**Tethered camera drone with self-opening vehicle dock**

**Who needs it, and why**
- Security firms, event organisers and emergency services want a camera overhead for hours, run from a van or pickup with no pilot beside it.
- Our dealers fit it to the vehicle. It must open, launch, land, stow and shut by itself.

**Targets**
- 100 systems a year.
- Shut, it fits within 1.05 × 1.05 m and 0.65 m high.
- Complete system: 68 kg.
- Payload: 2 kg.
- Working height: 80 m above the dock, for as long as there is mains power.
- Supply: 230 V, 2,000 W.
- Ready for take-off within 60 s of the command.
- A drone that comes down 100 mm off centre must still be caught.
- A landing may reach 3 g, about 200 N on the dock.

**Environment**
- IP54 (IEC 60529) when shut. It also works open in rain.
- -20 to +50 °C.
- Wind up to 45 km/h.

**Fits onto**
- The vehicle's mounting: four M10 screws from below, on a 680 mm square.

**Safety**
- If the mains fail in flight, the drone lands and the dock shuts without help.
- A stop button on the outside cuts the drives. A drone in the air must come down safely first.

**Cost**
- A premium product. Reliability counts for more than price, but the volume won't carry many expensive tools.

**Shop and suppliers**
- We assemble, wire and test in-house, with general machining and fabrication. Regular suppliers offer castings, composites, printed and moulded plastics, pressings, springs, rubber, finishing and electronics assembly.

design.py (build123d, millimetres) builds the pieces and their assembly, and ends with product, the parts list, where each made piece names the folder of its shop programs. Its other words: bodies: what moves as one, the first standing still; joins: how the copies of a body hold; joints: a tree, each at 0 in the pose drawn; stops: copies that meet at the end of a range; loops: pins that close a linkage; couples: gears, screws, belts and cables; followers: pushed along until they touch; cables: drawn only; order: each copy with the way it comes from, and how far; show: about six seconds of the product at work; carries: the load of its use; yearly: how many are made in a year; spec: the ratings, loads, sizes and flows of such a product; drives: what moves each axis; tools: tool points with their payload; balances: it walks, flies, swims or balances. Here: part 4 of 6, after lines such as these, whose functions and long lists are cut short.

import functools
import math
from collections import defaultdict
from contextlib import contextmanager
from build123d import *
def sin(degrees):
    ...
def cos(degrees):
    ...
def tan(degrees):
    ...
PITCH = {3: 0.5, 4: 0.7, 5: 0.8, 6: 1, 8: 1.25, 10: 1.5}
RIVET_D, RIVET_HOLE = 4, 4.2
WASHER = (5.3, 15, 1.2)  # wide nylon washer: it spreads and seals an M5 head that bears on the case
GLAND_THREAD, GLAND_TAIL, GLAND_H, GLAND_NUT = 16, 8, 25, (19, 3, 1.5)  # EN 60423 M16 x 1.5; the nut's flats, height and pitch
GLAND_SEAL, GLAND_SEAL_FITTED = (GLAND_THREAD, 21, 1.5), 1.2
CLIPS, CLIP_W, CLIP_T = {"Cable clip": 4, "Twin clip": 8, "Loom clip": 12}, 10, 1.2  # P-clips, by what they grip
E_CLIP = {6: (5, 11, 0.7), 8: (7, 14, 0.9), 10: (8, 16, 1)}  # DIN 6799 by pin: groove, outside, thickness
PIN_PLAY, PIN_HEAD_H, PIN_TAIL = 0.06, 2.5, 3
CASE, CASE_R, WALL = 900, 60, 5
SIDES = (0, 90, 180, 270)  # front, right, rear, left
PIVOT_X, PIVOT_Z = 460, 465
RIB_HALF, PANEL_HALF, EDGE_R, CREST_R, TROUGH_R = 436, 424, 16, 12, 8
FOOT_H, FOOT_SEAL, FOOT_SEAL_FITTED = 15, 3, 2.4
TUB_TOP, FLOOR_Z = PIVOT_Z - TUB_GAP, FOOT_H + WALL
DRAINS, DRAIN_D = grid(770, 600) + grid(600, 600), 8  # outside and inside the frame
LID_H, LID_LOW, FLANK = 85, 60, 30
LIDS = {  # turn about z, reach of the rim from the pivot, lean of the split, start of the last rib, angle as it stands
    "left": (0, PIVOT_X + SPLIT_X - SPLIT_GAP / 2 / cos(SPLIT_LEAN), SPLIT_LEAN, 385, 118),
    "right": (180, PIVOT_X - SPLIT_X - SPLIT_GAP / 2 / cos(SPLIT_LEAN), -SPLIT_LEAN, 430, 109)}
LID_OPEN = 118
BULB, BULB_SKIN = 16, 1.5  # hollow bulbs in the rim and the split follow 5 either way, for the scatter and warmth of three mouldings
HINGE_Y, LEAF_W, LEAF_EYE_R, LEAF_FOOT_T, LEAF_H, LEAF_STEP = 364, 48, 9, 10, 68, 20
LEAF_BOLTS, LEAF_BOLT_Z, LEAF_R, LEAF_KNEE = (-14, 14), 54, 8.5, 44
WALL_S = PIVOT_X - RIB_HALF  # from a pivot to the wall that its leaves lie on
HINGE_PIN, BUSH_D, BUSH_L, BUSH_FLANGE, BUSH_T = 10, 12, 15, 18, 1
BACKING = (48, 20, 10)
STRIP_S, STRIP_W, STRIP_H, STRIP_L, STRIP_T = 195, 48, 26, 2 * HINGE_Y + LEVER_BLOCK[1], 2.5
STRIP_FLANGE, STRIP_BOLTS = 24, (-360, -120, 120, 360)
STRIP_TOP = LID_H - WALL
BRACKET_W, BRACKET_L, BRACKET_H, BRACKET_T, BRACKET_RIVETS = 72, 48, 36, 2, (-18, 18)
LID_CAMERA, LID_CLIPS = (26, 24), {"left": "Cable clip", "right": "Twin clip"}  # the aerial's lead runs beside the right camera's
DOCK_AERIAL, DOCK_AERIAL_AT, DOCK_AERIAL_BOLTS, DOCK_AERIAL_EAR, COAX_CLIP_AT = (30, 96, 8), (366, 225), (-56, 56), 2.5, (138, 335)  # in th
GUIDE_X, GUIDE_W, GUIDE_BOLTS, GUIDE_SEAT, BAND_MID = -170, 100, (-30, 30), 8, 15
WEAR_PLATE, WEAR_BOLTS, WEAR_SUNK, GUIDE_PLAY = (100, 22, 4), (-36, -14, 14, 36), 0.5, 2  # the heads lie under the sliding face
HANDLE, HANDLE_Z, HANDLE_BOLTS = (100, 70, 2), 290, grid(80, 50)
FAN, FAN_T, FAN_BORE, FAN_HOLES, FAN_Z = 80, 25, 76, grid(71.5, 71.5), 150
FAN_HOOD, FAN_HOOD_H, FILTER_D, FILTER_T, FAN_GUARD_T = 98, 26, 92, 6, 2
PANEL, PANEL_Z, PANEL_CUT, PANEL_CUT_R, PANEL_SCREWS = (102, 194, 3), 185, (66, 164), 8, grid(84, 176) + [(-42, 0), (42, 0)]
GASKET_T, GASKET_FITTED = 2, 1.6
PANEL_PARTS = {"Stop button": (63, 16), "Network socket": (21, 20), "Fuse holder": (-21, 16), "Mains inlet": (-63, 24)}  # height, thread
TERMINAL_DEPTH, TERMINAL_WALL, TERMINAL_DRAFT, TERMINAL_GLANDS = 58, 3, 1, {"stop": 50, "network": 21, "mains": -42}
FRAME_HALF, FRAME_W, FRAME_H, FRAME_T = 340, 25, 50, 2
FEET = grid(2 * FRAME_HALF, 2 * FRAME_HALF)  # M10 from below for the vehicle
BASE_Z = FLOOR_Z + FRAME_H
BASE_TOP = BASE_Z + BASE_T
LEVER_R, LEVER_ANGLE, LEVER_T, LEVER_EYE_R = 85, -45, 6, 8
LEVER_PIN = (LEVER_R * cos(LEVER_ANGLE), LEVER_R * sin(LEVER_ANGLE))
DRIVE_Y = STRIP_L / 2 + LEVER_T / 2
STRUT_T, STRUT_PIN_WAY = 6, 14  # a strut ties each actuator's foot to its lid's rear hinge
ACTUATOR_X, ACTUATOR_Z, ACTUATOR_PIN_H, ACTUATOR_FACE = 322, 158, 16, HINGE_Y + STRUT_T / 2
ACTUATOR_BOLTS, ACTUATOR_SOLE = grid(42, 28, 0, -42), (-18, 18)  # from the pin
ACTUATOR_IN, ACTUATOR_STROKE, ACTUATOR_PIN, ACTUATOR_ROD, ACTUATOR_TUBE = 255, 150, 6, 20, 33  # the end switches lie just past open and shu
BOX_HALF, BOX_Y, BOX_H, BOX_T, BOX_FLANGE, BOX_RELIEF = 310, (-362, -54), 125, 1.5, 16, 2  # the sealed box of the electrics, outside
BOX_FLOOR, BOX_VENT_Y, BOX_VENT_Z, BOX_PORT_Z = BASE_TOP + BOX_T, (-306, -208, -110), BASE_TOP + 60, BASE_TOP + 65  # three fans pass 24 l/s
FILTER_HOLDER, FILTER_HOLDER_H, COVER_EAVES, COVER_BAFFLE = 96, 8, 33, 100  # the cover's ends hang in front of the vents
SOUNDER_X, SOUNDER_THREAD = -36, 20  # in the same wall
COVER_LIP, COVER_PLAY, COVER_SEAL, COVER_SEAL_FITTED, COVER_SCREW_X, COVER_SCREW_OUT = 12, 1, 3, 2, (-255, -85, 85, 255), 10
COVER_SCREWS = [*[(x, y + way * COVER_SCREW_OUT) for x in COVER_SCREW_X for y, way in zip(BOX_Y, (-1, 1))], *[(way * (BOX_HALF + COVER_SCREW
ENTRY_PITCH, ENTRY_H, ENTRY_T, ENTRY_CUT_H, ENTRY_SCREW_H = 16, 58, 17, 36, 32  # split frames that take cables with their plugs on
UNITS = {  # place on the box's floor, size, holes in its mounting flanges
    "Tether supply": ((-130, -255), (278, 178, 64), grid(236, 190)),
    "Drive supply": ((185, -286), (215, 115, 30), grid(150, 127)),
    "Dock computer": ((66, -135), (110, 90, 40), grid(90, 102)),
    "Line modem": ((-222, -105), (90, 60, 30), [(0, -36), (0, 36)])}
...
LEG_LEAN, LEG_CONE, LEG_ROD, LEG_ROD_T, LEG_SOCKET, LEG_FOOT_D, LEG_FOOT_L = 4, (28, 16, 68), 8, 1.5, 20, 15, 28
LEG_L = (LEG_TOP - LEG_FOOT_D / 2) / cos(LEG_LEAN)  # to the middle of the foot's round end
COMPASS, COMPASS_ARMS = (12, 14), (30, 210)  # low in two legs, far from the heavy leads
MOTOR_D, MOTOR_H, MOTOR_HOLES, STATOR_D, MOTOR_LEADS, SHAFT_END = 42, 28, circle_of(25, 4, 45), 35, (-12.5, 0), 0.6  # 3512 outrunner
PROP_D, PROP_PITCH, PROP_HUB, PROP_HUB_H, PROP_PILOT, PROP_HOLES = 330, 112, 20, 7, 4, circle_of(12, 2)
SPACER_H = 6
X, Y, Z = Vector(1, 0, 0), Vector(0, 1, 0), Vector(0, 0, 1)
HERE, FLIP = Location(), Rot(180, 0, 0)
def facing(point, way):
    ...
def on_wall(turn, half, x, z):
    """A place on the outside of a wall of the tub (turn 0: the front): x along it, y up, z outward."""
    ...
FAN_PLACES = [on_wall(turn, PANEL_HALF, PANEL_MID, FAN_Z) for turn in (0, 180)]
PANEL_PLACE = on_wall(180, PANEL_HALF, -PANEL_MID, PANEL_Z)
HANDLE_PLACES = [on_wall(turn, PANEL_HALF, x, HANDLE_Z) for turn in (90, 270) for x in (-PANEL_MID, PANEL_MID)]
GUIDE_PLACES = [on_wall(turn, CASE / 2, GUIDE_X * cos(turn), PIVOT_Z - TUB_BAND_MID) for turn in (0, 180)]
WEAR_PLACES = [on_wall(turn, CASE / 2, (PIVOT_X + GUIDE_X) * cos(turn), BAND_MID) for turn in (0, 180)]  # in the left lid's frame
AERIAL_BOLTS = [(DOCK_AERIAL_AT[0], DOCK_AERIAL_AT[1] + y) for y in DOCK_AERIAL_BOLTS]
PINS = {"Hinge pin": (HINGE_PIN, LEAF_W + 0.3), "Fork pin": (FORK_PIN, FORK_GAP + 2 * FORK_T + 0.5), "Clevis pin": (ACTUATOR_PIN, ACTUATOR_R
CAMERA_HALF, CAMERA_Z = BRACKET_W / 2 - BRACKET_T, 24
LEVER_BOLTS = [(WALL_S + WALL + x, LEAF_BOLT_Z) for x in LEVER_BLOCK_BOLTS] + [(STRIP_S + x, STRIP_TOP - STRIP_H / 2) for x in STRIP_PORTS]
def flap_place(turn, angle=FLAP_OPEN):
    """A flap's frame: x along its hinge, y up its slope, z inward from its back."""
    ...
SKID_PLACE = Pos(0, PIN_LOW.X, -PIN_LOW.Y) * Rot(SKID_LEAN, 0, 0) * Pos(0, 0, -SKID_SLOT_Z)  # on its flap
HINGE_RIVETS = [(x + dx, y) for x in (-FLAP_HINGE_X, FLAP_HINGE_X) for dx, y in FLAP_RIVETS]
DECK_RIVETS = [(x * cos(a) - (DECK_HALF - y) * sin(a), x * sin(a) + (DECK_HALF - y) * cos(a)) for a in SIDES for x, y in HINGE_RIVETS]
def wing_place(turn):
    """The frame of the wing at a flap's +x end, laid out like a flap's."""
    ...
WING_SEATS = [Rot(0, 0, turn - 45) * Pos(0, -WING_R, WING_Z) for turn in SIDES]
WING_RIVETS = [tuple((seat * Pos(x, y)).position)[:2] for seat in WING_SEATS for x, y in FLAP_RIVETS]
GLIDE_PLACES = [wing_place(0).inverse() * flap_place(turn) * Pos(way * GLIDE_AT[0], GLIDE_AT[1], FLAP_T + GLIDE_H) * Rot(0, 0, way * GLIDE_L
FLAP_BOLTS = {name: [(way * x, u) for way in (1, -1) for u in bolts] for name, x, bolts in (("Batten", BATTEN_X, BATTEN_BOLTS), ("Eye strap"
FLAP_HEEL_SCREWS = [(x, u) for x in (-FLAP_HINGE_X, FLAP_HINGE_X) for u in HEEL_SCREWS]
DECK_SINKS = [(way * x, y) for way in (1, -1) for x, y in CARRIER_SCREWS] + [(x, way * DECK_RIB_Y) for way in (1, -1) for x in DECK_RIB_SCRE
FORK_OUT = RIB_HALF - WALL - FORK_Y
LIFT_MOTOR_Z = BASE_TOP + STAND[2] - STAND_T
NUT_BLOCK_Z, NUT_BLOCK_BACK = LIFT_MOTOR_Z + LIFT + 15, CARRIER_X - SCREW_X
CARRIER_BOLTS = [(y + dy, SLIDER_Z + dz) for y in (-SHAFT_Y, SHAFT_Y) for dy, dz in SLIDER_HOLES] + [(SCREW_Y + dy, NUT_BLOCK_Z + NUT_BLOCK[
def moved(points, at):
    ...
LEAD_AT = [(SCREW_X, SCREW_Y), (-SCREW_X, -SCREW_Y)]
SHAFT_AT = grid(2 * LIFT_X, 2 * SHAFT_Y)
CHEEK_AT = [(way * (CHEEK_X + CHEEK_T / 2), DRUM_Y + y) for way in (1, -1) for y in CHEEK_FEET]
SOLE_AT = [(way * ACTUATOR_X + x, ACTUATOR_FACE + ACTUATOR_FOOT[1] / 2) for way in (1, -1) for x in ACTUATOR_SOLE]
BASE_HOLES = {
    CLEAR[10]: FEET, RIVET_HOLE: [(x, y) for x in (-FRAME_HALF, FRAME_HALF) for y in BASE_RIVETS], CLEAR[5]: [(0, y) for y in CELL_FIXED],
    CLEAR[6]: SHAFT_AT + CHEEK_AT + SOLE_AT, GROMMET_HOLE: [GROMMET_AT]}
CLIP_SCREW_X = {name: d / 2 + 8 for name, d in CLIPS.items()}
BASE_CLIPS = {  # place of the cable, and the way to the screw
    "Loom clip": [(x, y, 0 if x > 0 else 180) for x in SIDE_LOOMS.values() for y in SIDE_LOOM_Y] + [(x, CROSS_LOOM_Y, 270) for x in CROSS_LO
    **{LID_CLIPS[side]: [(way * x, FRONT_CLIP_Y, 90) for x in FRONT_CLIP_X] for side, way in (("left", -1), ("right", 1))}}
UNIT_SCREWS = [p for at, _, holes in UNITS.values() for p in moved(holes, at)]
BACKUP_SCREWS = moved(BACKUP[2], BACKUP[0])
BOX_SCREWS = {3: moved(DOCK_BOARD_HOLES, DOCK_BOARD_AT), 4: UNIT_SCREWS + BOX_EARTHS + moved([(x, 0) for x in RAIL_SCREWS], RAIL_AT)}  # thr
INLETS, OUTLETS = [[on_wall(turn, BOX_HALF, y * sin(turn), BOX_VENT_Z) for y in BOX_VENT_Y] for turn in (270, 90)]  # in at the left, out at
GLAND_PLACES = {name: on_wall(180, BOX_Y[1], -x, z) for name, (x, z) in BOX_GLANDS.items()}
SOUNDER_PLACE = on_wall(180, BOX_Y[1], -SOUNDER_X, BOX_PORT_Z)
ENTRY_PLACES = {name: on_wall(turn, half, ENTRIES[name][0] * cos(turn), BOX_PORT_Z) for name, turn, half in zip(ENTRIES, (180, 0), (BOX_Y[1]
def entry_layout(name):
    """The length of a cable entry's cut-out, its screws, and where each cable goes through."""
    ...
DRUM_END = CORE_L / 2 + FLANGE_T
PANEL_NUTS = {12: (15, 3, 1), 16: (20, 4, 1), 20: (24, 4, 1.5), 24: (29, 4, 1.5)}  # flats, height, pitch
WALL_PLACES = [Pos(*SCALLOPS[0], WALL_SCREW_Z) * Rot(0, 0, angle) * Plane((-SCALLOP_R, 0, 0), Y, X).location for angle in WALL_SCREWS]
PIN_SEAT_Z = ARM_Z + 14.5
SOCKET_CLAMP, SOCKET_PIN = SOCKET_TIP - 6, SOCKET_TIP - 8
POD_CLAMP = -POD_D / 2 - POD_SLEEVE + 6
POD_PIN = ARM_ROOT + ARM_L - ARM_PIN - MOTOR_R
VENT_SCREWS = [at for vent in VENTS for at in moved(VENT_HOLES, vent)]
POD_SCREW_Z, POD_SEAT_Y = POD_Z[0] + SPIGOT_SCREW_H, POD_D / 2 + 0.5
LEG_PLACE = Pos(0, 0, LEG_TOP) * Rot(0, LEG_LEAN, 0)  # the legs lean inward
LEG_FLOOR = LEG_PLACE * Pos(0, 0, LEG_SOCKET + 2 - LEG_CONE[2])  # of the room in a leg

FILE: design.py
# ---------------------------------------------------------------- putting together
# Screws in metal threads go in with thread lock, and plates that lie on the case are bedded in sealant
PLACES, BODIES, JOINS, JOINTS, ORDER, STANDARD = defaultdict(list), defaultdict(list, dock=[]), [], [], [], {}
LOOPS, COUPLES, DRIVES, STOPS, FOLLOWERS, CLIP_PLACES = [], [], [], [], [], defaultdict(list)
NOW = {"frame": Location(), "body": "dock", "steps": ORDER}
SCREW_KINDS = {"Cap": "ISO4762", "Button": "ISO7380", "Countersunk": "ISO10642", "Tapping": "TAPPING"}


def spot(*point):
    """A point of the present frame, in the product's."""
    return [round(v, 4) for v in (NOW["frame"] * Pos(*point)).position]


def heading(way, place=HERE):
    frame = NOW["frame"] * place
    return [round(v, 6) + 0 for v in (frame * Pos(way)).position - frame.position]


@contextmanager
def within(frame=HERE, body=None, steps=None):
    """What is fitted in here stands in this frame and moves with this body."""
    before = dict(NOW)
    NOW.update(frame=before["frame"] * frame, body=body or before["body"], steps=before["steps"] if steps is None else steps)
    yield
    NOW.update(before)


@contextmanager
def aside(group, way, travel):
    """What is fitted in here is built on the bench, and goes in as one."""
    steps = []
    with within(steps=steps):
        yield
    ORDER.insert(sum("group" in entry for entry in ORDER), {"group": group, "steps": steps})
    step(["@" + group], heading(way), travel)


def step(names, way, travel):
    NOW["steps"].append({"put": names, "from": way, "travel": travel})


def comes_along(*moves):
    """What was fitted last has no straight way in: these moves lead from its place outward."""
    NOW["steps"][-1] = {"put": NOW["steps"][-1]["put"], "path": [heading(move) for move in moves]}


def copy(name, place=HERE, body=None):
    PLACES[name].append(NOW["frame"] * place)
    BODIES[body or NOW["body"]].append(f"{name}-{len(PLACES[name])}")
    return f"{name}-{len(PLACES[name])}"


def put(name, *places, way=Z, travel=40, to=None, by=None):
    """Fits copies that come from their own side 'way', joins them to a copy, and gives the last one's name."""
    batches = defaultdict(list)
    for place in places or [HERE]:
        last = copy(name, place)
        batches[tuple(heading(way, place))].append(last)
        JOINS.extend([[last, to, by]] if to else [])
    for side, names in batches.items():
        step(names, list(side), travel)
    return last


def unit(parts, place=HERE, way=Z, travel=40):
    """Fits a bought unit, given as {piece: body}."""
    names = [copy(name, place, body) for name, body in parts.items()]
    step(names, heading(way, place), travel)
    return names


def screws(kind, d, length, points, way):
    """Screws whose heads bear at the points and face 'way'."""
    size = f"{d}x{length}" if kind == "Tapping" else f"M{d}x{length}"
    STANDARD[f"{kind} screw {size}"] = {"bought": f"{SCREW_KINDS[kind]} {size}"}
    return put(f"{kind} screw {size}", *[facing(at, way) for at in points], travel=length + 1)


def bolts(kind, d, length, points, way, grip, under_lip=0):
    screws(kind, d, length, points, way)
    STANDARD[f"Lock nut M{d}"] = {"bought": f"ISO10511 M{d}"}
    put(f"Lock nut M{d}", *[facing(Vector(at) - way * grip, -way) for at in points], travel=length - grip + 1 + under_lip)


def washers(points, way):
    """Lays sealing washers on the case, and gives the points where the heads bear."""
    put("Sealing washer M5", *[facing(at, way) for at in points], travel=5)
    return [Vector(at) + way * WASHER[2] for at in points]


def clinch_nuts(d, points, sheet, side=HERE):
    put(f"Clinch nut M{d}", *[Pos(at) * side for at in points], travel=5, to=sheet, by="press")


def clips(name, places, length):
    """P-clips, each with its screw."""
    put(name, *places, travel=10)
    screws("Button", 4, length, [(place * Pos(CLIP_SCREW_X[name], 0, 2 * CLIP_T)).position for place in places], Plane(places[0]).z_dir)


def earth_lugs(places, length):
    put("Earth lug", *places, travel=10)
    screws("Cap", 4, length, [(place * Pos(0, 0, LUG_T)).position for place in places], Plane(places[0]).z_dir)


def rivets(grip, points, way=Z):
    size = "4 x 8, dome, aluminium, grip 3 to 5" if grip <= 5 else "4 x 12, dome, aluminium, grip 6.5 to 8.5"
    STANDARD[f"Rivet for {grip} mm"] = {"bought": "blind rivet " + size, "material": "aluminium", "finish": "aluminium", "grams": 1, "set": True}
    put(f"Rivet for {grip} mm", *[facing(at, way) for at in points], travel=grip + 6)


def clipped_pin(name, place, room=1):
    d, grip = PINS[name]
    STANDARD[f"E-clip {E_CLIP[d][0]}"] = {"bought": f"DIN6799 {E_CLIP[d][0]}", "flexible": True}
    pin = put(name, place, travel=grip + PIN_TAIL + room)
    put(f"E-clip {E_CLIP[d][0]}", place * Pos(0, 0, -grip - E_CLIP[d][2]), way=-X, travel=d + 3, to=pin, by="snap")
    return pin


def panel_unit(name, thread, place, wall):
    put(name, place, travel=32)
    put(f"Panel nut M{thread}", place * Pos(0, 0, -wall) * FLIP, travel=16 if thread == PLUG_THREAD else 30)


def glands(places, wall):
    put("Gland seal", *places, travel=5)
    put("Cable gland", *[place * Pos(0, 0, GLAND_SEAL_FITTED) for place in places], travel=GLAND_TAIL + 2)
    put("Gland nut", *[place * Pos(0, 0, -wall) * FLIP for place in places], travel=GLAND_TAIL)


def level(points, z):
    return [(x, y, z) for x, y in points]


def joint(name, kind, on, moves, at, axis, **more):
    JOINTS.append({"name": name, "type": kind, "on": on, "moves": moves, "at": spot(*at), "axis": heading(axis), **more})


def drive(name, by, rated, peak, speed, brake=False):
    DRIVES.append({"joint": name, "by": by, "rated": rated, "peak": peak, "speed": speed, "brake": brake})


def fit_fan(name, behind, blows, path):
    """A fan and its guard behind a wall whose face is z = 0; it blows toward z if 'blows' is positive."""
    place = Pos(0, 0, -behind) * FLIP if blows > 0 else Pos(0, 0, -behind - FAN_T)
    fan = [copy("Fan", place), copy("Fan rotor", place, name)]
    step(fan, heading(-Z), 40)
    comes_along(*path)
    drive(name, fan, 0.006, 0.012, 27000)
    joint(name, "hinge", "dock", name, (0, 0, -behind - FAN_T / 2), Z)
    put("Fan guard", Pos(0, 0, -behind - FAN_T) * FLIP, travel=8)


def lead_drive(name, follows, motor, place, way, travel):
    """A stepper whose lead screw turns on a hinge of its own."""
    names = unit({f"{motor} motor": None, f"{motor} screw": name}, place, way, travel)
    with within(place):
        joint(name, "hinge", "dock", name, (0, 0, 0), Z)
    COUPLES.append({"follows": name, "drive": follows, "ratio": -360 / LEAD, "between": [names[1], names[1].replace("screw", "nut")], "unit": True})
    return names


ORIGIN = (0, 0, 0)
WINCH = Plane((0, DRUM_Y, DRUM_Z), Y, X).location
EARTH_PLACES = [Pos(*at, BOX_FLOOR) * Rot(0, 0, 90) for at in BOX_EARTHS]
BOND_PLACES = [Pos(*BOND_AT, BASE_TOP) * Rot(0, 0, 90), Pos(DECK_EARTH_X, DECK_RIB_Y, DECK_Z - DECK_T - DECK_RIB[2]) * Rot(0, 180, 0)]
COAX_CLIP = Plane((*COAX_CLIP_AT, LID_LOW - WALL), Y, -Z).location * Pos(-CLIP_SCREW_X["Cable clip"], 0, 0)  # in the right lid's frame
COOLER_PLACE = on_wall(180, COOLER_Y, 0, BASE_TOP)
# To stow, the blades lie across their arms, so that a turn of the whole aircraft hardly brings their tips nearer to the funnel. The lift starts only if compasses
# and landing camera show it within 12 degrees of square and 15 of the centre, where the taut tether draws it; if not, it lands again.
PARKED = {f"rotor {k}": hand * round((hand * (legged * (90 + math.copysign(PARK_LEAN, tan(angle))) - blades)) % 180)
          for k, (angle, (hand, _, legged, blades)) in enumerate(ROTORS.items(), 1)}

def fit_winch():
    outer = CHEEK_X + CHEEK_T
    joint("drum", "hinge", "dock", "drum", ORIGIN, Z)
    joint("level wind", "slide", "dock", "level wind", (WIND_Y, WIND_ROD_Z, 0), Z, range=[-WIND_TRAVEL, WIND_TRAVEL])
    with within(Rot(0, 0, -90), "drum"):
        axle = put("Drum axle")
        put("Drum key", Plane((KEY_DEPTH - AXLE_D / 2, 0, KEY_X), Z, -X).location, travel=10, to=axle, by="press")
        with aside("drum", -Z, 2 * AXLE_HALF):
            core = put("Drum core")
            put("Drum flange", Pos(0, 0, CORE_L / 2), to=core, by="weld")
            put("Drum flange", Pos(0, 0, -DRUM_END), way=-Z, to=core, by="weld")
        put("Drum nut", Pos(0, 0, -DRUM_END) * FLIP, travel=50)
        put("Drum connector", facing((-AXLE_FLAT, 0, TETHER_X), -X), travel=CORE_D / 2)
        NOW["steps"].append({"put": [copy("Tether")], "in_place": "wound"})
    seats = []
    for place in (HERE, Rot(0, 180, 0)):
        inner, outer_ring = unit({"Bearing inner ring": "drum", "Bearing outer ring": None}, place * Pos(0, 0, CHEEK_X))
        JOINS.append([inner, axle, "press"])
        seats.append(outer_ring)
    JOINS.append([seats[0], put("Winch cheek", Pos(0, 0, CHEEK_X)), "press"])
    put("Wind rod", Pos(WIND_Y, WIND_ROD_Z, 0), way=-Z)
    with within(Pos(WIND_Y, 0, 0), "level wind"), aside("level wind", -Z, 100):
        carriage = put("Wind carriage")
        put("Wind nut", Pos(0, WIND_SCREW_Z, -WIND_BODY / 2), way=-Z, travel=12)
        screws("Tapping", 2.9, 13, level(moved(LEAD_NUT_HOLES, (0, WIND_SCREW_Z)), -WIND_BODY / 2 - LEAD_NUT_T), -Z)
    JOINS.append([seats[1], put("Winch cheek", Pos(0, 0, -outer), way=-Z), "press"])
    drive("level wind", lead_drive("wind screw", "level wind", "Wind", Pos(WIND_Y, WIND_SCREW_Z, -outer), -Z, WIND_STEPPER[1] + 5), 120, 180, 15)
    screws("Cap", 3, 20, level(moved(STEPPER_HOLES, (WIND_Y, WIND_SCREW_Z)), -CHEEK_X), Z)
    STOPS.extend({"joint": "level wind", "at": way * WIND_TRAVEL, "between": [carriage, f"Winch cheek-{k}"]} for k, way in ((1, 1), (2, -1)))
    for name, place, way in (("Winch motor", HERE, Z), ("Slip ring", Rot(0, 180, 0), -Z)):
        screws("Cap", 4, 25, [(WIND_Y, WIND_ROD_Z, way.Z * outer)], way)
        with within(place * Pos(0, 0, outer)):
            with aside(name.lower(), Z, 30):
                put("Winch adapter")
                parts = unit({name: None, name + " shaft": "drum"}, Pos(0, 0, ADAPTER_L) * Rot(0, 180, 0), -Z, 25)
                screws("Cap", 4, 12, level(GEARBOX_HOLES, ADAPTER_L - ADAPTER_T), -Z)
            screws("Cap", 4, 16, level(ADAPTER_HOLES, ADAPTER_T), Z)
            with within(body="drum"):
                put("Set screw M5x5", facing((0, AXLE_BORE / 2 + 4, AXLE_SCREW_X - outer), Y), travel=25)
        if name == "Winch motor":
            drive("drum", parts, 2.7, 3.9, 1500, brake=True)  # the braked tether also ties the stowed aircraft down
    # The tether's free plug goes through the carriage before the eye is fitted, and its cable under the pulley before that is pinned
    with within(Plane((WIND_Y - 1, WIND_EYE_Z, 0), Y, -X).location, "level wind"):
        put("Wind eye", travel=26)
        screws("Tapping", 2.9, 9.5, [(WIND_EYE_SCREW_R, 0, WIND_EYE_HALF)], Z)


def fit_box():
    box = put("Electrics box")
    clinch_nuts(4, level(COVER_SCREWS, BASE_TOP + BOX_H - BOX_T), box, FLIP)
    for name, place in ENTRY_PLACES.items():
        holes = entry_layout(name)[1]
        with within(place):
            clinch_nuts(4, level(holes, -BOX_T), box, FLIP)
            put(name, travel=10)
            screws("Cap", 4, 25, level(holes, ENTRY_T), Z)
    glands(GLAND_PLACES.values(), BOX_T)
    panel_unit("Sounder", SOUNDER_THREAD, SOUNDER_PLACE, BOX_T)
    put("Fan filter", *INLETS, *OUTLETS)
    put("Filter holder", *INLETS, *OUTLETS)
    for k, (inlet, outlet) in enumerate(zip(INLETS, OUTLETS), 1):
        with within(inlet):
            fit_fan(f"box fan {k}", BOX_T, -1, [Z * -40])
            bolts("Cap", 4, 45, level(FAN_HOLES, FILTER_HOLDER_H), Z, FILTER_HOLDER_H + BOX_T + FAN_T + FAN_GUARD_T)
        with within(outlet):
            bolts("Button", 4, 16, level(FAN_HOLES, -BOX_T), -Z, BOX_T + FILTER_HOLDER_H)
    put("Cover seal", Pos(0, 0, BASE_TOP + BOX_H), travel=10, to=box, by="glue")


def fit_electrics():
    earth_lugs(BOND_PLACES[:1], 6)
    for name, rows in BASE_CLIPS.items():
        clips(name, [Pos(x, y, BASE_TOP) * Rot(0, 0, way) for x, y, way in rows], 8)
    with aside("electrics box", Z, 40):
        fit_box()
    for name, (at, _, _) in UNITS.items():
        put(name, Pos(*at, BOX_FLOOR), travel=BOX_H)
    screws("Cap", 4, 8, level(UNIT_SCREWS, BOX_FLOOR + UNIT_FLANGE_T), Z)
    put("Standoff", *[Pos(at) for at in level(BOX_SCREWS[3], BOX_FLOOR)], travel=8)
    put("Dock board", Pos(*DOCK_BOARD_AT, BOX_FLOOR + STANDOFF_H))
    screws("Button", 3, 6, level(BOX_SCREWS[3], BOX_FLOOR + STANDOFF_H + BOARD_T), Z)
    with within(Pos(*RAIL_AT, BOX_FLOOR)):
        rail = put("Top-hat rail")
        screws("Button", 4, 8, [(x, 0, 1) for x in RAIL_SCREWS], Z)
        for name, x in MODULES.items():
            put(name, Pos(x, 0, 0), to=rail, by="snap")
    earth_lugs(EARTH_PLACES, 8)
    put("Backup battery", Pos(*BACKUP[0], BASE_TOP))
    screws("Cap", 4, 8, level(BACKUP_SCREWS, BASE_TOP + UNIT_FLANGE_T), Z)


def fit_cooler():
    t = COOLER[2]
    with aside("drum cooler", Y, 40):
        put("Cooler bracket")
        panel_unit("Drum thermometer", LENS_D, Pos(0, COOLER_SENSOR_H, 0) * FLIP, t)
        with within(Pos(0, DRUM_Z - BASE_TOP, 0) * FLIP):
            fit_fan("drum fan", t, 1, [Z * -40])
            put("Fan guard", travel=8)
            bolts("Cap", 4, 40, level(FAN_HOLES, FAN_GUARD_T), Z, t + FAN_T + 2 * FAN_GUARD_T)
    screws("Cap", 4, 8, [(x, t, z) for x, z in COOLER_SCREWS], Y)


def fit_chassis():
    with aside("frame", Z, 40):
        rails = [put("Frame rail", Pos(0, -FRAME_HALF, FLOOR_Z + FRAME_H / 2))]
        crosses = [put("Frame cross", Pos(x, 0, FLOOR_Z + FRAME_H / 2) * Rot(0, 0, 90)) for x in (-FRAME_HALF, FRAME_HALF)]
        rails.append(put("Frame rail", Pos(0, FRAME_HALF, FLOOR_Z + FRAME_H / 2)))
        JOINS.extend([rail, cross, "weld"] for rail in rails for cross in crosses)
    put("Grommet", Pos(*GROMMET_AT, BASE_TOP), travel=10, to=put("Base plate", Pos(0, 0, BASE_Z)), by="press")
    rivets(7, level(BASE_HOLES[RIVET_HOLE], BASE_TOP))
    for x, y in SHAFT_AT:
        with within(Pos(x, y, BASE_TOP)), aside(f"guide {len(PLACES['Guide shaft']) + 1}", Z, 20):
            put("Shaft collar", way=-Z, travel=12, to=put("Guide shaft"), by="press")
    put("Actuator foot", *[actuator_seat(side) for side in LIDS], way=Y)
    screws("Cap", 6, 16, level(SHAFT_AT + SOLE_AT, BASE_Z), -Z)
    for k, at in enumerate(LEAD_AT, 1):
        with within(Pos(*at, BASE_TOP) * Rot(0, 0, 180 * (k - 1))):
            with aside(f"lift motor {k}", Z, 20):
                put("Motor stand")
                motor = lead_drive(f"lift screw {k}", "lift", "Lift", Pos(0, 0, LIFT_MOTOR_Z - BASE_TOP), -Z, LIFT_STEPPER[1] + 5)
                screws("Cap", 3, 8, level(STEPPER_HOLES, STAND[2]), Z)
            screws("Cap", 4, 8, level(STAND_SCREWS, STAND_T), Z)
    drive("lift", motor, 520, 700, 10)  # both steppers together; on the way down they stop and back off at 150 N over the running load
    put("Home sensor", Pos(*HOME_AT, BASE_TOP))
    put("Thin nut M8", Pos(*HOME_AT, BASE_Z) * FLIP, travel=30)
    with within(WINCH), aside("winch", Y, 60):
        fit_winch()
    screws("Cap", 6, 16, level(CHEEK_AT, BASE_Z), -Z)
    with within(COOLER_PLACE):
        fit_cooler()
    put("Load cell", Pos(0, 0, BASE_TOP))
    screws("Cap", 5, 16, [(0, y, BASE_Z) for y in CELL_FIXED], -Z)
    with within(Pos(0, 0, CELL_TOP)):
        fit_swivel()
    fit_electrics()


def fit_swivel():
    spacer, width, axis = SWIVEL_SPACER[2], SWIVEL_BEARING[2], PULLEY_Z - CELL_TOP
    joint("swivel", "hinge", "dock", "swivel", (0, 0, SWIVEL_H / 2), Z)
    put("Spacer ring", travel=5)
    with aside("swivel", Z, 20):
        fork = copy("Pulley fork", body="swivel")
        step([fork], heading(Z), 20)
        for z, way in ((spacer, -Z), (SWIVEL_H - width, Z)):
            rings = unit({"Swivel inner ring": None, "Swivel outer ring": "swivel"}, Pos(0, 0, z), way, axis + 10)
            JOINS.append([rings[1], fork, "glue"])  # in epoxy, lined up on their screw while it sets
            if way == -Z:
                put("Spacer ring", Pos(0, 0, spacer + width), travel=axis + 10)
    screws("Cap", 4, 20, [(0, 0, SWIVEL_H)], Z)
    with within(Pos(0, PULLEY_R, axis), "swivel"):
        joint("pulley", "hinge", "swivel", "pulley", ORIGIN, X)
        unit({"Pulley": "pulley"}, Pos(-PULLEY_W / 2, 0, 0) * Rot(0, 90, 0), -X)
        clipped_pin("Clevis pin", facing((ACTUATOR_ROD / 2, 0, 0), X))


def fit_tub():
    put("Foot", *[Pos(at) for at in level(FEET, FOOT_H)])
    put("Foot seal", *[Pos(at) for at in level(FEET, FOOT_H - FOOT_SEAL_FITTED)], travel=60)
    put("Drain valve", *[Pos(at) for at in level(DRAINS, FLOOR_Z)], travel=15, to=put("Tub", travel=60), by="press")
    with aside("chassis", Z, PIVOT_Z):
        fit_chassis()
    screws("Cap", 10, 25, level(FEET, BASE_TOP), Z)
    for k, (place, blows) in enumerate(zip(FAN_PLACES, (-1, 1)), 1):  # in at the front, out at the rear
        with within(place):
            put("Fan filter")
            put("Fan hood")
            fit_fan(f"fan {k}", WALL, blows, [Z * -5, Y * (PIVOT_Z - FAN_Z + FAN)])
            bolts("Cap", 4, 65, level(FAN_HOLES, FAN_HOOD_H), Z, FAN_HOOD_H + WALL + FAN_T + FAN_GUARD_T)
            comes_along(Z * -8, X * (FAN + 5), Z * 20)
    with within(PANEL_PLACE):
        put("Panel gasket")
        with within(Pos(0, 0, GASKET_FITTED)), aside("rear panel", Z, 40):
            put("Rear panel")
            for name, (y, thread) in PANEL_PARTS.items():
                panel_unit(name, thread, Pos(0, y, PANEL[2]), PANEL[2])
        put("Panel gasket", Pos(0, 0, -WALL) * FLIP)
        with within(Pos(0, 0, -WALL - GASKET_FITTED)), aside("terminal box", -Z, 30):
            put("Terminal box")
            glands([Pos(0, y, -TERMINAL_DEPTH) * FLIP for y in TERMINAL_GLANDS.values()], TERMINAL_WALL)
        bolts("Button", 4, 25, level(PANEL_SCREWS, GASKET_FITTED + PANEL[2]), Z, 2 * GASKET_FITTED + PANEL[2] + WALL + TERMINAL_WALL)
    with within(Pos(0, 0, BASE_TOP + BOX_H + COVER_SEAL_FITTED)):
        put("Rain cover", travel=PIVOT_Z - BASE_TOP - BOX_H)
        screws("Button", 4, 12, level(COVER_SCREWS, BOX_T), Z)
    for k, place in enumerate(HANDLE_PLACES, 1):
        with within(place):
            with within(Pos(0, 0, -WALL) * FLIP), aside(f"handle plate {k}", Z, 10):
                clinch_nuts(5, level(HANDLE_BOLTS, HANDLE[2]), put("Handle plate"))
            put("Handle")
            screws("Button", 5, 12, level(HANDLE_BOLTS, HANDLE[2]), Z)
    for place in GUIDE_PLACES:
        with within(place):
            put("Lid guide")
            bolts("Button", 4, 20, [(x, 0, GUIDE_SEAT) for x in GUIDE_BOLTS], Z, GUIDE_SEAT + WALL, 30)
    for side in LIDS:
        fit_strut(side)
        for y in (-HINGE_Y, HINGE_Y):
            fit_leaf(side, pivot_frame(side) * Pos(0, y, 0) * FLIP, y * cos(LIDS[side][0]) > 0)
    NOW["steps"].append({"put": [copy("Rim seal", Pos(0, 0, TUB_TOP))], "in_place": "opened"})
    for side in LIDS:
        fit_actuator(side)


def actuator_seat(side):
    """The face of an actuator's foot that its strut lies on, about the pin."""
    return on_wall(0, -ACTUATOR_FACE, -ACTUATOR_X * cos(LIDS[side][0]), ACTUATOR_Z)


def fit_strut(side):
    out = -cos(LIDS[side][0])
    with within(actuator_seat(side)):
        with aside(f"{side} strut", X * -out, 20):
            strut = put("Hinge strut", HERE if out > 0 else Pos(0, 0, STRUT_T) * Rot(0, 180, 0))
            plate = Plane((out * (RIB_HALF - WALL - ACTUATOR_X), PIVOT_Z - LEAF_BOLT_Z - ACTUATOR_Z, STRUT_T / 2), Z, X * -out)
            put("Strut plate", plate.location, way=-Z, to=strut, by="weld")
        screws("Cap", 6, 20, level(ACTUATOR_BOLTS, STRUT_T), Z)


def fit_leaf(side, place, backed=False):
    """The plates behind the front hinges also hold the cable of the lid's camera."""
    with within(place):
        with aside(f"hinge leaf {len(PLACES['Hinge leaf']) + 1}", -X, 40):
            put("Hinge bush", Pos(0, BUSH_T, 0) * Rot(90, 0, 0), travel=BUSH_L + 1, to=put("Hinge leaf"), by="press")
        plate = Plane((WALL_S + WALL, 0, LEAF_BOLT_Z), Y, X).location
        if not backed:
            put("Backing plate", plate, travel=10)
        screws("Cap", 6, 25, [(WALL_S - LEAF_FOOT_T, y, LEAF_BOLT_Z) for y in LEAF_BOLTS], -X)
        if spot(*ORIGIN)[1] < 0:
            clip = LID_CLIPS[side]
            clips(clip, [plate * Pos(-CLIP_SCREW_X[clip], 0, BACKING[2])], 8)
            CLIP_PLACES[side].append(PLACES[clip][-1])


def pivot_frame(side):
    return Rot(0, 0, LIDS[side][0]) * Pos(-PIVOT_X, 0, PIVOT_Z)


def lid_frame(side):
    return pivot_frame(side) * Rot(0, -LIDS[side][4], 0)


def actuator_frame(side):
    """The actuator's place, and its length between the pins."""
    y = DRIVE_Y * cos(LIDS[side][0])
    low = (Rot(0, 0, LIDS[side][0]) * Pos(-ACTUATOR_X, y, ACTUATOR_Z)).position
    reach = (lid_frame(side) * Pos(LEVER_PIN[0], y, LEVER_PIN[1])).position - low
    return Plane(low, reach.cross(Y) * cos(LIDS[side][0]), reach).location, reach.length


def fit_actuator(side):
    place, length = actuator_frame(side)
    with within(place):
        parts = [copy("Actuator", body=f"{side} actuator"), copy("Actuator rod", Pos(0, 0, length - ACTUATOR_IN), f"{side} rod")]
        step(parts, heading(Z), 40)
        joint(f"{side} actuator", "hinge", "dock", f"{side} actuator", ORIGIN, Y)
        joint(f"{side} rod", "slide", f"{side} actuator", f"{side} rod", (0, 0, ACTUATOR_IN / 2), Z, range=[round(ACTUATOR_IN + out - length, 1) for out in (0, ACTUATOR_STROKE)])
        LOOPS.append({"between": [f"{side} rod", f"{side} lid"], "at": spot(0, 0, length), "axis": heading(Y)})
    drive(f"{side} lid", parts, 29, 32, 16)  # 750 N on the shortest lever, 39 mm; the controller stops a lid whose Hall pulses slow down against a hand
    clipped_pin("Clevis pin", facing(place.position - Y * ACTUATOR_ROD / 2, -Y), 30)


def fit_lid(side):
    lid, (turn, _, _, _, angle), (place, length) = f"{side} lid", LIDS[side], actuator_frame(side)
    rear = cos(turn)
    with within(lid_frame(side), lid):
        first = {**PARKED, "lift": -LIFT, **({"right lid": LIDS["right"][4]} if side == "left" else {})}
        joint(lid, "hinge", "dock", lid, ORIGIN, Y, range=[angle - LID_OPEN, angle], after=first)
        with aside(lid, X, 80):
            shell = put(lid.capitalize())
            with within(Pos(STRIP_S, 0, STRIP_TOP)), aside(f"{side} strip", Vector(0.15, 0, -1).normalized(), LID_H):
                put("Lid strip")
                with within(Pos(STRIP_W / 2, 0, -STRIP_H) * FLIP):
                    put("Camera bracket")
                    rivets(4.5, [(0, y, BRACKET_T) for y in BRACKET_RIVETS])
                    put("Lid camera", Pos(0, 0, CAMERA_Z))
                    for way in (Y, -Y):
                        screws("Button", 4, 8, [way * BRACKET_W / 2 + Z * CAMERA_Z], way)
                with within(Pos(-STRIP_S, 0, -STRIP_TOP)):
                    put("Lid lever", Pos(0, rear * DRIVE_Y + LEVER_T / 2, 0) * Rot(90, 0, 0), way=Z * -rear)
                    put("Lever block", Pos(WALL_S + WALL, rear * HINGE_Y, LEAF_BOLT_Z) * (HERE if rear > 0 else FLIP), way=-Y)
                    screws("Cap", 6, 20, [(x, rear * (DRIVE_Y + LEVER_T / 2), z) for x, z in LEVER_BOLTS], Y * rear)
            for y in (-HINGE_Y, HINGE_Y):
                fit_leaf(side, Pos(0, y, 0), y * rear > 0)
            bolts("Button", 5, 16, washers([(STRIP_S + STRIP_W + STRIP_FLANGE / 2, y, LID_H) for y in STRIP_BOLTS], Z), Z, WASHER[2] + WALL + STRIP_T)
            for wall in WEAR_PLACES if side == "left" else []:
                with within(wall):
                    put("Wear plate")
                    bolts("Countersunk", 4, 16, [(x, 0, WEAR_PLATE[2] - WEAR_SUNK) for x in WEAR_BOLTS], Z, WEAR_PLATE[2] - WEAR_SUNK + WALL, 30)
            if side == "right":
                NOW["steps"].append({"put": [copy("Split seal")], "in_place": "opened"})
                JOINS.append(["Split seal-1", shell, "clamp"])
                put("Dock aerial", Pos(*DOCK_AERIAL_AT, LID_LOW - WALL) * FLIP, travel=LID_LOW)
                bolts("Button", 5, 16, washers(level(AERIAL_BOLTS, LID_LOW), Z), Z, WASHER[2] + WALL + DOCK_AERIAL_EAR)
                put("Cable clip", COAX_CLIP, travel=LID_LOW)
                bolts("Button", 4, 16, [(*COAX_CLIP_AT, LID_LOW)], Z, WALL + 2 * CLIP_T)
    with within(body=lid):
        clipped_pin("Clevis pin", facing((place * Pos(0, 0, length)).position + Y * ACTUATOR_ROD / 2, Y))
    for way in (1, -1):  # with the power off, a lid is freed by drawing these pins
        clipped_pin("Hinge pin", pivot_frame(side) * facing((0, way * (HINGE_Y + LEAF_W / 2), 0), Y * way))


def fit_deck():
    joint("lift", "slide", "dock", "deck", (0, 0, DECK_Z), Z, range=[-LIFT, 0], after=PARKED)
    under = DECK_Z - DECK_T
    for k, turn in enumerate((0, 180), 1):
        with within(Rot(0, 0, turn), "deck"), aside(f"carrier {k}", Z, 80):
            carrier = put("Carrier")
            clinch_nuts(4, level(CARRIER_SCREWS, under - CARRIER_T), carrier, FLIP)
            put("Slider", *[Plane((CARRIER_X, y, SLIDER_Z), Y, X).location for y in (-SHAFT_Y, SHAFT_Y)])
            put("Nut block", Pos(*LEAD_AT[0], NUT_BLOCK_Z), way=X)
            screws("Cap", 5, 12, [(CARRIER_X - CARRIER_T, y, z) for y, z in CARRIER_BOLTS], -X)
            put("Lift nut", Pos(*LEAD_AT[0], NUT_BLOCK_Z), way=-Z, travel=12)
            screws("Cap", 3, 10, level(moved(LEAD_NUT_HOLES, LEAD_AT[0]), NUT_BLOCK_Z - LEAD_NUT_T), -Z)
    put("Stop washer", *[Pos(at) for at in level(SHAFT_AT, BASE_TOP + SHAFT_L)])
    screws("Cap", 6, 12, level(SHAFT_AT, BASE_TOP + SHAFT_L + STOP_T), Z)
    STOPS.extend({"joint": "lift", "at": at, "between": ["Slider-2", stop]} for at, stop in ((0, "Stop washer-4"), (-LIFT, "Shaft collar-4")))
    for turn in SIDES:
        with within(fork_frame(turn)):
            with aside(f"pin fork {turn}", Z, 20):
                clinch_nuts(5, level(FORK_BOLTS, FORK_T), put("Pin fork"))
            screws("Button", 5, 12, washers(level(FORK_BOLTS, -WALL), -Z), -Z)
    with within(body="deck"):
        with aside("deck", Z, 40):
            put("Deck", Pos(0, 0, DECK_Z))
            put("Deck rib", *[Pos(0, y, under) for y in (-DECK_RIB_Y, DECK_RIB_Y)], way=-Z)
            screws("Countersunk", 4, 12, level(DECK_SINKS[2 * len(CARRIER_SCREWS):], DECK_Z), Z)
            earth_lugs(BOND_PLACES[1:], 8)
            put("Fairlead", Pos(0, 0, DECK_Z))
            bolts("Button", 4, 20, level(FAIRLEAD_SCREWS, DECK_Z + FAIRLEAD_H), Z, FAIRLEAD_H + DECK_T)
            panel_unit("Beacon", BEACON_THREAD, Pos(0, BEACON_Y, DECK_Z), DECK_T)
            for k, turn in enumerate(SIDES, 1):
                for x in (-FLAP_HINGE_X, FLAP_HINGE_X):
                    leaves = [copy("Deck leaf", Rot(0, 0, turn) * Pos(-x, -DECK_HALF, FLAP_Z)), copy("Flap leaf", flap_place(turn) * Pos(x, 0, FLAP_BACK), f"flap {k}")]
                    step(leaves, heading(-Z), 30)
            rivets(4.5, level(DECK_RIVETS, DECK_Z))
        screws("Countersunk", 4, 10, level(DECK_SINKS[:2 * len(CARRIER_SCREWS)], DECK_Z), Z)


def fork_frame(turn):
    return on_wall(turn, RIB_HALF - WALL, 0, FORK_BOLT_Z) * Rot(0, 180, 0)


def fit_flap(k, turn):
    name = f"flap {k}"
    with within(flap_place(turn), name):
        joint(name, "hinge", "deck", name, (0, 0, FLAP_BACK), X, range=[0, FLAP_SHUT - FLAP_OPEN])
        with aside(name, Z, 60):
            put("Flap")
            put("Skid", SKID_PLACE, way=-Z)
            rivets(3.5, level(SKID_RIVETS, FLAP_T))
            put("Batten", *[Pos(x, 0, -BATTEN[2]) for x in (-BATTEN_X, BATTEN_X)], way=-Z, travel=10)
            put("Eye strap", *[Pos(x, sum(STRAP_BOLTS) / 2, 0) * FLIP for x in (-STRAP_X, STRAP_X)], travel=20)
            for behind, t in (("Batten", BATTEN[2]), ("Eye strap", STRAP_T)):
                bolts("Button", 4, 12, level(FLAP_BOLTS[behind], FLAP_T), Z, FLAP_T + t)
            with within(SKID_PLACE, "dock"):
                put("Skid roller", *[facing((way * SKID_W / 2, 0, SKID_SLOT_Z), X * way) for way in (1, -1)], travel=ROLLER_L + 1)
        rivets(3.5, level(HINGE_RIVETS, FLAP_T))
        heel = put("Flap heel", *[Plane((x - HEEL_T / 2, 0, 0), Y, X).location for x in (-FLAP_HINGE_X, FLAP_HINGE_X)])
        comes_along(Z * -51, Y * 170, Vector(0, 150, -130))
        screws("Button", 4, 12, level(FLAP_HEEL_SCREWS, FLAP_T), Z)
        STOPS.append({"joint": name, "at": 0, "between": [heel, "Deck-1"]})
        along = heading(Y, SKID_PLACE)
    with within(fork_frame(turn) * Pos(0, FORK_Z - FORK_BOLT_Z, FORK_OUT)):
        clipped_pin("Fork pin", facing((FORK_GAP / 2 + FORK_T, 0, 0), X))
        LOOPS.append({"type": "slot", "between": [name, "dock"], "at": spot(*ORIGIN), "axis": heading(X), "along": along})

def fit_wing(k, turn):
    name = f"wing {k}"
    with within(body="deck"):
        leaves = [copy("Spring hinge base", WING_SEATS[k - 1]), copy("Spring hinge leaf", wing_place(turn) * Pos(0, 0, FLAP_BACK), name)]
        step(leaves, heading(Z), 30)
        rivets(4.5, level(WING_RIVETS[2 * k - 2:2 * k], DECK_Z + FLAP_LEAF_T))
    with within(wing_place(turn), name):
        joint(name, "hinge", "deck", name, (0, 0, FLAP_BACK), X, range=[0, WING_SHUT])
        with aside(name, Z, 40):
            glide = put("Glide", *GLIDE_PLACES, way=-Z, travel=6, to=put("Wing"), by="glue")
        rivets(3.5, level(FLAP_RIVETS, WING_T))
        put("Wing keeper", Pos(0, KEEPER_U, -KEEPER_T))
        comes_along(Vector(0, -34, -24), X * 240 * (-1) ** k)
        rivets(4, [(x, KEEPER_U, WING_T) for x in KEEPER_RIVETS])
    FOLLOWERS.append({"joint": name, "between": [glide, f"Flap-{(k - 2) % len(SIDES) + 1}"], "toward": -1})


def fit_leg(angle):
    housing = put("Leg housing")
    rod = put("Leg rod", LEG_PLACE * Pos(0, 0, LEG_SOCKET - LEG_CONE[2]), way=-Z, travel=25, to=housing, by="glue")
    put("Leg foot", LEG_PLACE * Pos(0, 0, -LEG_L), way=-Z, travel=25, to=rod, by="press")
    if angle in COMPASS_ARMS:
        put("Compass", LEG_FLOOR, travel=LEG_CONE[2] + 5, to=housing, by="glue")


def fit_arm(k, angle):
    hand, lamp, leg_under, blades = ROTORS[angle]
    with aside(f"arm {k}", X, 60):
        with within(Pos(MOTOR_R, 0, 0)):
            pod = put("Motor pod")
            joint(f"rotor {k}", "hinge", "aircraft", f"rotor {k}", (0, 0, MOTOR_Z + MOTOR_H / 2), Z)
            put("Speed controller", Pos(0, 0, POD_Z[1]), travel=20)
            with within(Pos(0, 0, MOTOR_Z)), aside(f"motor {k}", Z, 20):
                motor = [copy("Motor base"), copy("Motor stator"), copy("Motor bell", Rot(0, 0, blades - angle), f"rotor {k}")]
                step(motor, heading(Z), 20)
                with within(body=f"rotor {k}"):
                    put("Shaft magnet", Pos(0, 0, SHAFT_END - MAGNET[1]), way=-Z, travel=10, to=motor[2], by="glue")
            drive(f"rotor {k}", motor[1:], 0.3, 0.44, 55800)
            screws("Cap", 3, 16, level(MOTOR_HOLES, POD_Z[1] - POD_ROOF), -Z)
            put(lamp, facing((POD_D / 2 + 1, 0, LAMP_Z), X), travel=10, to=pod, by="glue")
            if leg_under:
                with aside(f"leg {k}", -Z, SPIGOT_H + 6):
                    fit_leg(angle)
            else:
                put("Pod cap", way=-Z, travel=SPIGOT_H + 6)
            for way in (1, -1):
                screws("Tapping", 2.9, 13, [(0, way * POD_SEAT_Y, POD_SCREW_Z)], Y * way)
        tube = put("Arm", Pos(ARM_ROOT, 0, ARM_Z), way=-X)
        clamp_arm(tube, pod, MOTOR_R + POD_PIN, MOTOR_R + POD_CLAMP)
    clamp_arm(tube, "Airframe-1", SOCKET_PIN, SOCKET_CLAMP)


def clamp_arm(tube, seat, pin, lugs):
    screws("Tapping", 2.9, 9.5, [(pin, 0, PIN_SEAT_Z)], Z)
    bolts("Cap", 3, 20, [(lugs, LUG_W / 2, ARM_Z - LUG_DROP)], Y, LUG_W)
    JOINS.append([tube, seat, "clamp"])


def fit_vent(at, fan_t=0):
    """A filter pad and its holder under the belly, or under the fan that hangs there."""
    with within(Pos(*at, BELLY_Z) * FLIP):
        if fan_t:
            drive("body fan", unit({"Body fan": None, "Body fan rotor": "body fan"}), 0.001, 0.002, 72000)
            joint("body fan", "hinge", "aircraft", "body fan", (0, 0, fan_t / 2), Z)
        put("Vent filter", Pos(0, 0, fan_t), travel=10)
        put("Vent holder", Pos(0, 0, fan_t), travel=10)
        screws("Cap", 3, fan_t + 10, level(VENT_HOLES, fan_t + VENT_HOLDER[1]), Z)


def fit_aircraft():
    floor, roof = BELLY_Z + SKIN, TRAY_Z + TRAY[2]
    frame = put("Airframe")
    put("Insert M3x6", *[Pos(at) for at in level(CANOPY_SCREWS, RIM_Z)], *[Pos(at) * FLIP for at in level(VENT_SCREWS, BELLY_Z)], travel=8, to=frame, by="press")  # heat-set
    for k, angle in enumerate(ROTORS, 1):
        with within(Rot(0, 0, angle)):
            fit_arm(k, angle)
    panel_unit("Tether plug", PLUG_THREAD, Pos(0, 0, BELLY_Z) * FLIP, SKIN)
    panel_unit("Landing camera", LENS_D, Pos(*SENSOR_AT, BELLY_Z) * FLIP, SKIN)
    panel_unit("Main switch", PLUG_THREAD, Pos(*SWITCH_AT, BELLY_Z) * FLIP, SKIN)
    put("Belly grommet", Pos(*GIMBAL_WAY, floor), travel=10, to=frame, by="press")
    for turn in (0, 180):
        with within(Rot(0, 0, turn)):
            with aside(f"end wall {turn}", Z, 40):
                put("End wall")
                panel_unit("Pilot camera", LENS_D, facing((SCALLOP_X + 2, 0, NOSE_Z), X), 8)
            for place in WALL_PLACES:
                with within(place):
                    screws("Tapping", 2.9, 9.5, [ORIGIN], Z)
    put("Aerial", *[Pos(AERIAL_R * cos(a), AERIAL_R * sin(a), AERIAL_Z) for a in AERIAL_ARMS], way=-Z, travel=10, to=frame, by="glue")
    with within(Pos(0, CONVERTER_Y, BELLY_Z) * FLIP):  # bedded in sealant round its leads
        with aside("converter", Z, 40):
            top = CONVERTER[2] + CONVERTER_FAN[1]
            put("Converter")
            parts = unit({"Converter fan": None, "Converter fan rotor": "converter fan"}, Pos(0, 0, top) * FLIP, -Z)
            screws("Button", 4, 30, level(CONVERTER_FAN_HOLES, top), Z)
        joint("converter fan", "hinge", "aircraft", "converter fan", (0, 0, top - CONVERTER_FAN[1] / 2), Z)
        drive("converter fan", parts, 0.004, 0.008, 42000)
    screws("Button", 3, 6, level(moved(CONVERTER_HOLES, (0, CONVERTER_Y)), floor), Z)
    fit_vent(VENTS[0], BODY_FAN[1])
    fit_vent(VENTS[1])
    with within(Pos(0, GIMBAL_Y, BELLY_Z - DAMPER_H)):
        with aside("gimbal", -Z, 20):
            base, yoke, ball = copy("Gimbal base"), copy("Gimbal yoke", body="camera pan"), copy("Camera ball", Pos(0, 0, -BALL_DROP), "camera tilt")
            step([base, yoke, ball], heading(Z), 20)
            put("Damper", *[Pos(at) for at in level(DAMPERS, DAMPER_H)], travel=5)
        screws("Button", 3, 6, level(DAMPERS, DAMPER_H + SKIN), Z)
        joint("camera pan", "hinge", "aircraft", "camera pan", (0, 0, -8), Z, range=[-170, 170])
        joint("camera tilt", "hinge", "camera pan", "camera tilt", (0, 0, -BALL_DROP), -X, range=[-90, 30])
        drive("camera pan", [base, yoke], 0.05, 0.1, 90)
        drive("camera tilt", [yoke, ball], 0.05, 0.1, 90)
    put("Power board", Pos(0, POWER_BOARD_Y, POWER_BOARD_Z), travel=60)
    screws("Tapping", 2.9, 9.5, level(moved(POWER_BOARD_HOLES, (0, POWER_BOARD_Y)), POWER_BOARD_Z + BOARD_T), Z)
    put("Battery", Pos(0, BATTERY_Y, BATTERY_Z), travel=90)
    with aside("avionics", Z, 60):
        tray = put("Avionics tray", Pos(0, 0, TRAY_Z))
        put("Battery pad", Pos(0, BATTERY_Y, TRAY_Z - BATTERY_PAD[2]), way=-Z, to=tray, by="glue")
        put("Flight controller", Pos(0, 0, roof), to=tray, by="glue")  # this and the receiver on double-sided foam tape
        put("Satellite receiver", Pos(0, RECEIVER_Y, roof), to=tray, by="glue")
        put("Companion computer", Pos(0, COMPUTER_Y, roof))
        screws("Button", 3, 6, level(moved(COMPUTER_HOLES, (0, COMPUTER_Y)), TRAY_Z), -Z)
    screws("Tapping", 2.9, 9.5, level(TRAY_POSTS, roof), Z)
    put("Canopy seal", travel=DOME_H, to=frame, by="glue")
    put("Canopy", travel=DOME_H)
    screws("Button", 3, 6, level(CANOPY_SCREWS, RIM_Z + DOME_T), Z)
    for k, (angle, (hand, _, _, blades)) in enumerate(ROTORS.items(), 1):
        with within(Pos(MOTOR_R * cos(angle), MOTOR_R * sin(angle), MOTOR_Z + MOTOR_H) * Rot(0, 0, blades), f"rotor {k}"):
            put("Propeller spacer", travel=20)
            put("Left-turning propeller" if hand > 0 else "Right-turning propeller", Pos(0, 0, SPACER_H), travel=20)
            screws("Cap", 3, 18, level(PROP_HOLES, SPACER_H + PROP_HUB_H), Z)


AIRCRAFT = Pos(0, 0, DECK_Z)
fit_tub()
fit_deck()
for number, side_turn in enumerate(SIDES, 1):
    fit_flap(number, side_turn)
for half in ("right", "left"):
    fit_lid(half)
for number, side_turn in enumerate(SIDES, 1):
    fit_wing(number, side_turn)
with within(AIRCRAFT, "aircraft"), aside("aircraft", Z, 300):
    joint("flight", "slide", "deck", "aircraft", ORIGIN, Z, range=[0, 500], lifts_off=True, holds_by="load")
    fit_aircraft()


# ---------------------------------------------------------------- the product
ALUMINIUM, SHEET, EXTRUSION, STAINLESS = "aluminium 6061-T6", "aluminium 5052-H32", "aluminium 6063-T6", "stainless steel 304"
OLIVE, BLACK, NYLON, BRIGHT = "#7d7d52 plastic", "#1b1c1e paint", "#202124 plastic", "aluminium"
MADE = {  # material, finish
    "Tub": ("HDPE", OLIVE), "Left lid": ("HDPE", OLIVE), "Right lid": ("HDPE", OLIVE), "Hinge leaf": (ALUMINIUM, BRIGHT), "Hinge pin": (STAINLESS, "stainless steel"),
    "Backing plate": (ALUMINIUM, BRIGHT), "Lever block": (ALUMINIUM, BRIGHT), "Handle plate": (SHEET, BRIGHT), "Foot seal": ("rubber EPDM", "black rubber"),
    "Lid strip": (EXTRUSION, "#77797c paint"), "Camera bracket": (SHEET, BRIGHT), "Lid lever": (STAINLESS, "stainless steel"),
    "Wear plate": ("acetal (POM)", NYLON), "Lid guide": ("PA12", NYLON), "Fan hood": ("ASA", NYLON), "Rear panel": ("PC V0", NYLON), "Panel gasket": ("rubber EPDM", "black rubber"),
    "Terminal box": ("PC V0", NYLON), "Electrics box": (SHEET, BRIGHT), "Hinge strut": (SHEET, BRIGHT), "Motor stand": (SHEET, BRIGHT), "Cooler bracket": (SHEET, BRIGHT), "Wing keeper": (SHEET, BLACK),
    "Strut plate": (ALUMINIUM, BRIGHT), "Deck": (SHEET, BLACK), "Deck rib": (ALUMINIUM, BRIGHT), "Flap": (SHEET, BLACK), "Wing": (SHEET, BLACK), "Batten": (SHEET, BLACK),
    "Skid": (SHEET, "#6c6e6c paint"), "Pin fork": (SHEET, BRIGHT),
    "Fork pin": (STAINLESS, "stainless steel"), "Fairlead": (ALUMINIUM, BRIGHT), "Carrier": (SHEET, BLACK), "Nut block": (ALUMINIUM, BRIGHT), "Shaft collar": (ALUMINIUM, BRIGHT),
    "Stop washer": (SHEET, BRIGHT), "Foot": (ALUMINIUM, BRIGHT), "Frame rail": (EXTRUSION, BRIGHT), "Frame cross": (EXTRUSION, BRIGHT), "Base plate": (SHEET, BRIGHT),
    "Rain cover": (SHEET, BRIGHT), "Dock board": ("FR4", "green"), "Actuator foot": (ALUMINIUM, BRIGHT), "Clevis pin": (STAINLESS, "stainless steel"),
    "Drum axle": (STAINLESS, "stainless steel"), "Drum core": (ALUMINIUM, BRIGHT), "Drum flange": (SHEET, BRIGHT), "Winch cheek": (ALUMINIUM, BRIGHT), "Winch adapter": (ALUMINIUM, BRIGHT),
    "Wind rod": (STAINLESS, "stainless steel"), "Wind carriage": ("PA12", NYLON), "Pulley fork": ("PA12", NYLON), "Pulley": ("acetal (POM)", "white plastic"),
    "Airframe": ("PA12", NYLON), "End wall": ("PA12", NYLON), "Canopy": ("ASA", "white plastic"), "Motor pod": ("PA12", NYLON), "Pod cap": ("PA12", NYLON),
    "Leg housing": ("PA12", NYLON), "Propeller spacer": (ALUMINIUM, "#c0281e paint"), "Avionics tray": (SHEET, BRIGHT), "Power board": ("FR4", "green"), "Flap heel": (SHEET, BLACK)}


def threads(d, points, z0, z1, male=False, pitch=None):
    return [{"male": male, "d": d, "pitch": pitch or PITCH[d], "from": [x, y, z0], "to": [x, y, z1]} for x, y in points]


def bought(name, grams, material, finish, *tapped_holes, **more):
    return {"bought": name, "grams": grams, "material": material, "finish": finish, **({"threads": sum(tapped_holes, [])} if tapped_holes else {}), **more}


def panel_thread(d, tail):
    return threads(d, AXIS, 0, -tail, True, PANEL_NUTS[d][2])


AXIS, DARK = [(0, 0)], "black plastic"
ACTUATOR = "linear actuator 24 V, 750 N, 25 mm/s, stroke 150, self-locking screw, bushed eyes, Hall sensor, end switches, IP65"
LIFT_MOTOR, WIND_MOTOR = [f"NEMA 17 closed-loop stepper motor {body} long, 24 V 1.5 A, with driver, multi-turn absolute encoder, RS-485, lead screw Tr8 x 2 x {screw} and nut, IP65"
                          for body, screw in (LIFT_STEPPER, WIND_STEPPER)]
WINCH_MOTOR = "brushless planetary gear motor with flatted shaft, driver, encoder, RS-485 and spring brake that holds 8 N m, 24 V 4.5 A, 250 rpm, 2.7 N m, IP65"
SLIP_RING_UNIT = "slip ring 42 mm with hollow shaft, 4 ways, 600 V 10 A, flanged, IP65"
ROTOR_MOTOR, GIMBAL = "brushless outrunner motor 3512, 500 rpm/V, 24 V 550 W", "two-axis gimbal with servo motors, day and thermal camera, Ethernet, 24 V 8 W, sealed"
CONVERTER_FAN_UNIT, BODY_FAN_UNIT = "guarded fan with brushless motor, 60 mm, 24 V 4 W, IP68", "fan with brushless motor, 40 mm, 24 V 2.5 W, 6 l/s, 200 Pa, IP68"
FAN_UNIT, BUTT_HINGE, SPRING_HINGE = "fan with brushless motor, 80 mm, 24 V 5 W, IP68", "stainless butt hinge 50 x 48 x 1.5", "stainless spring hinge 50 x 48 x 1.5, opening with 0.15 N m"
STEPPER_THREADS = threads(3, STEPPER_HOLES, 0, -STEPPER_TAP)
BOUGHT = {
    "Rim seal": bought(f"push-on edge seal with soft hollow sponge bulb of {BULB}, 30 N a metre at a squeeze of 6, for 5 mm, joined to a ring", 300, "foam", "#6b6b48 rubber", tube=BULB),
    "Split seal": bought(f"push-on edge clip seal with hollow sponge bulb of {BULB}, for 5 mm, cut to length", 110, "foam", "#2b2c2a rubber", tube=BULB),
    "Hinge bush": bought("flanged plain bush 10 x 12 x 15, flange 18, plastic", 1, "acetal (POM)", DARK),
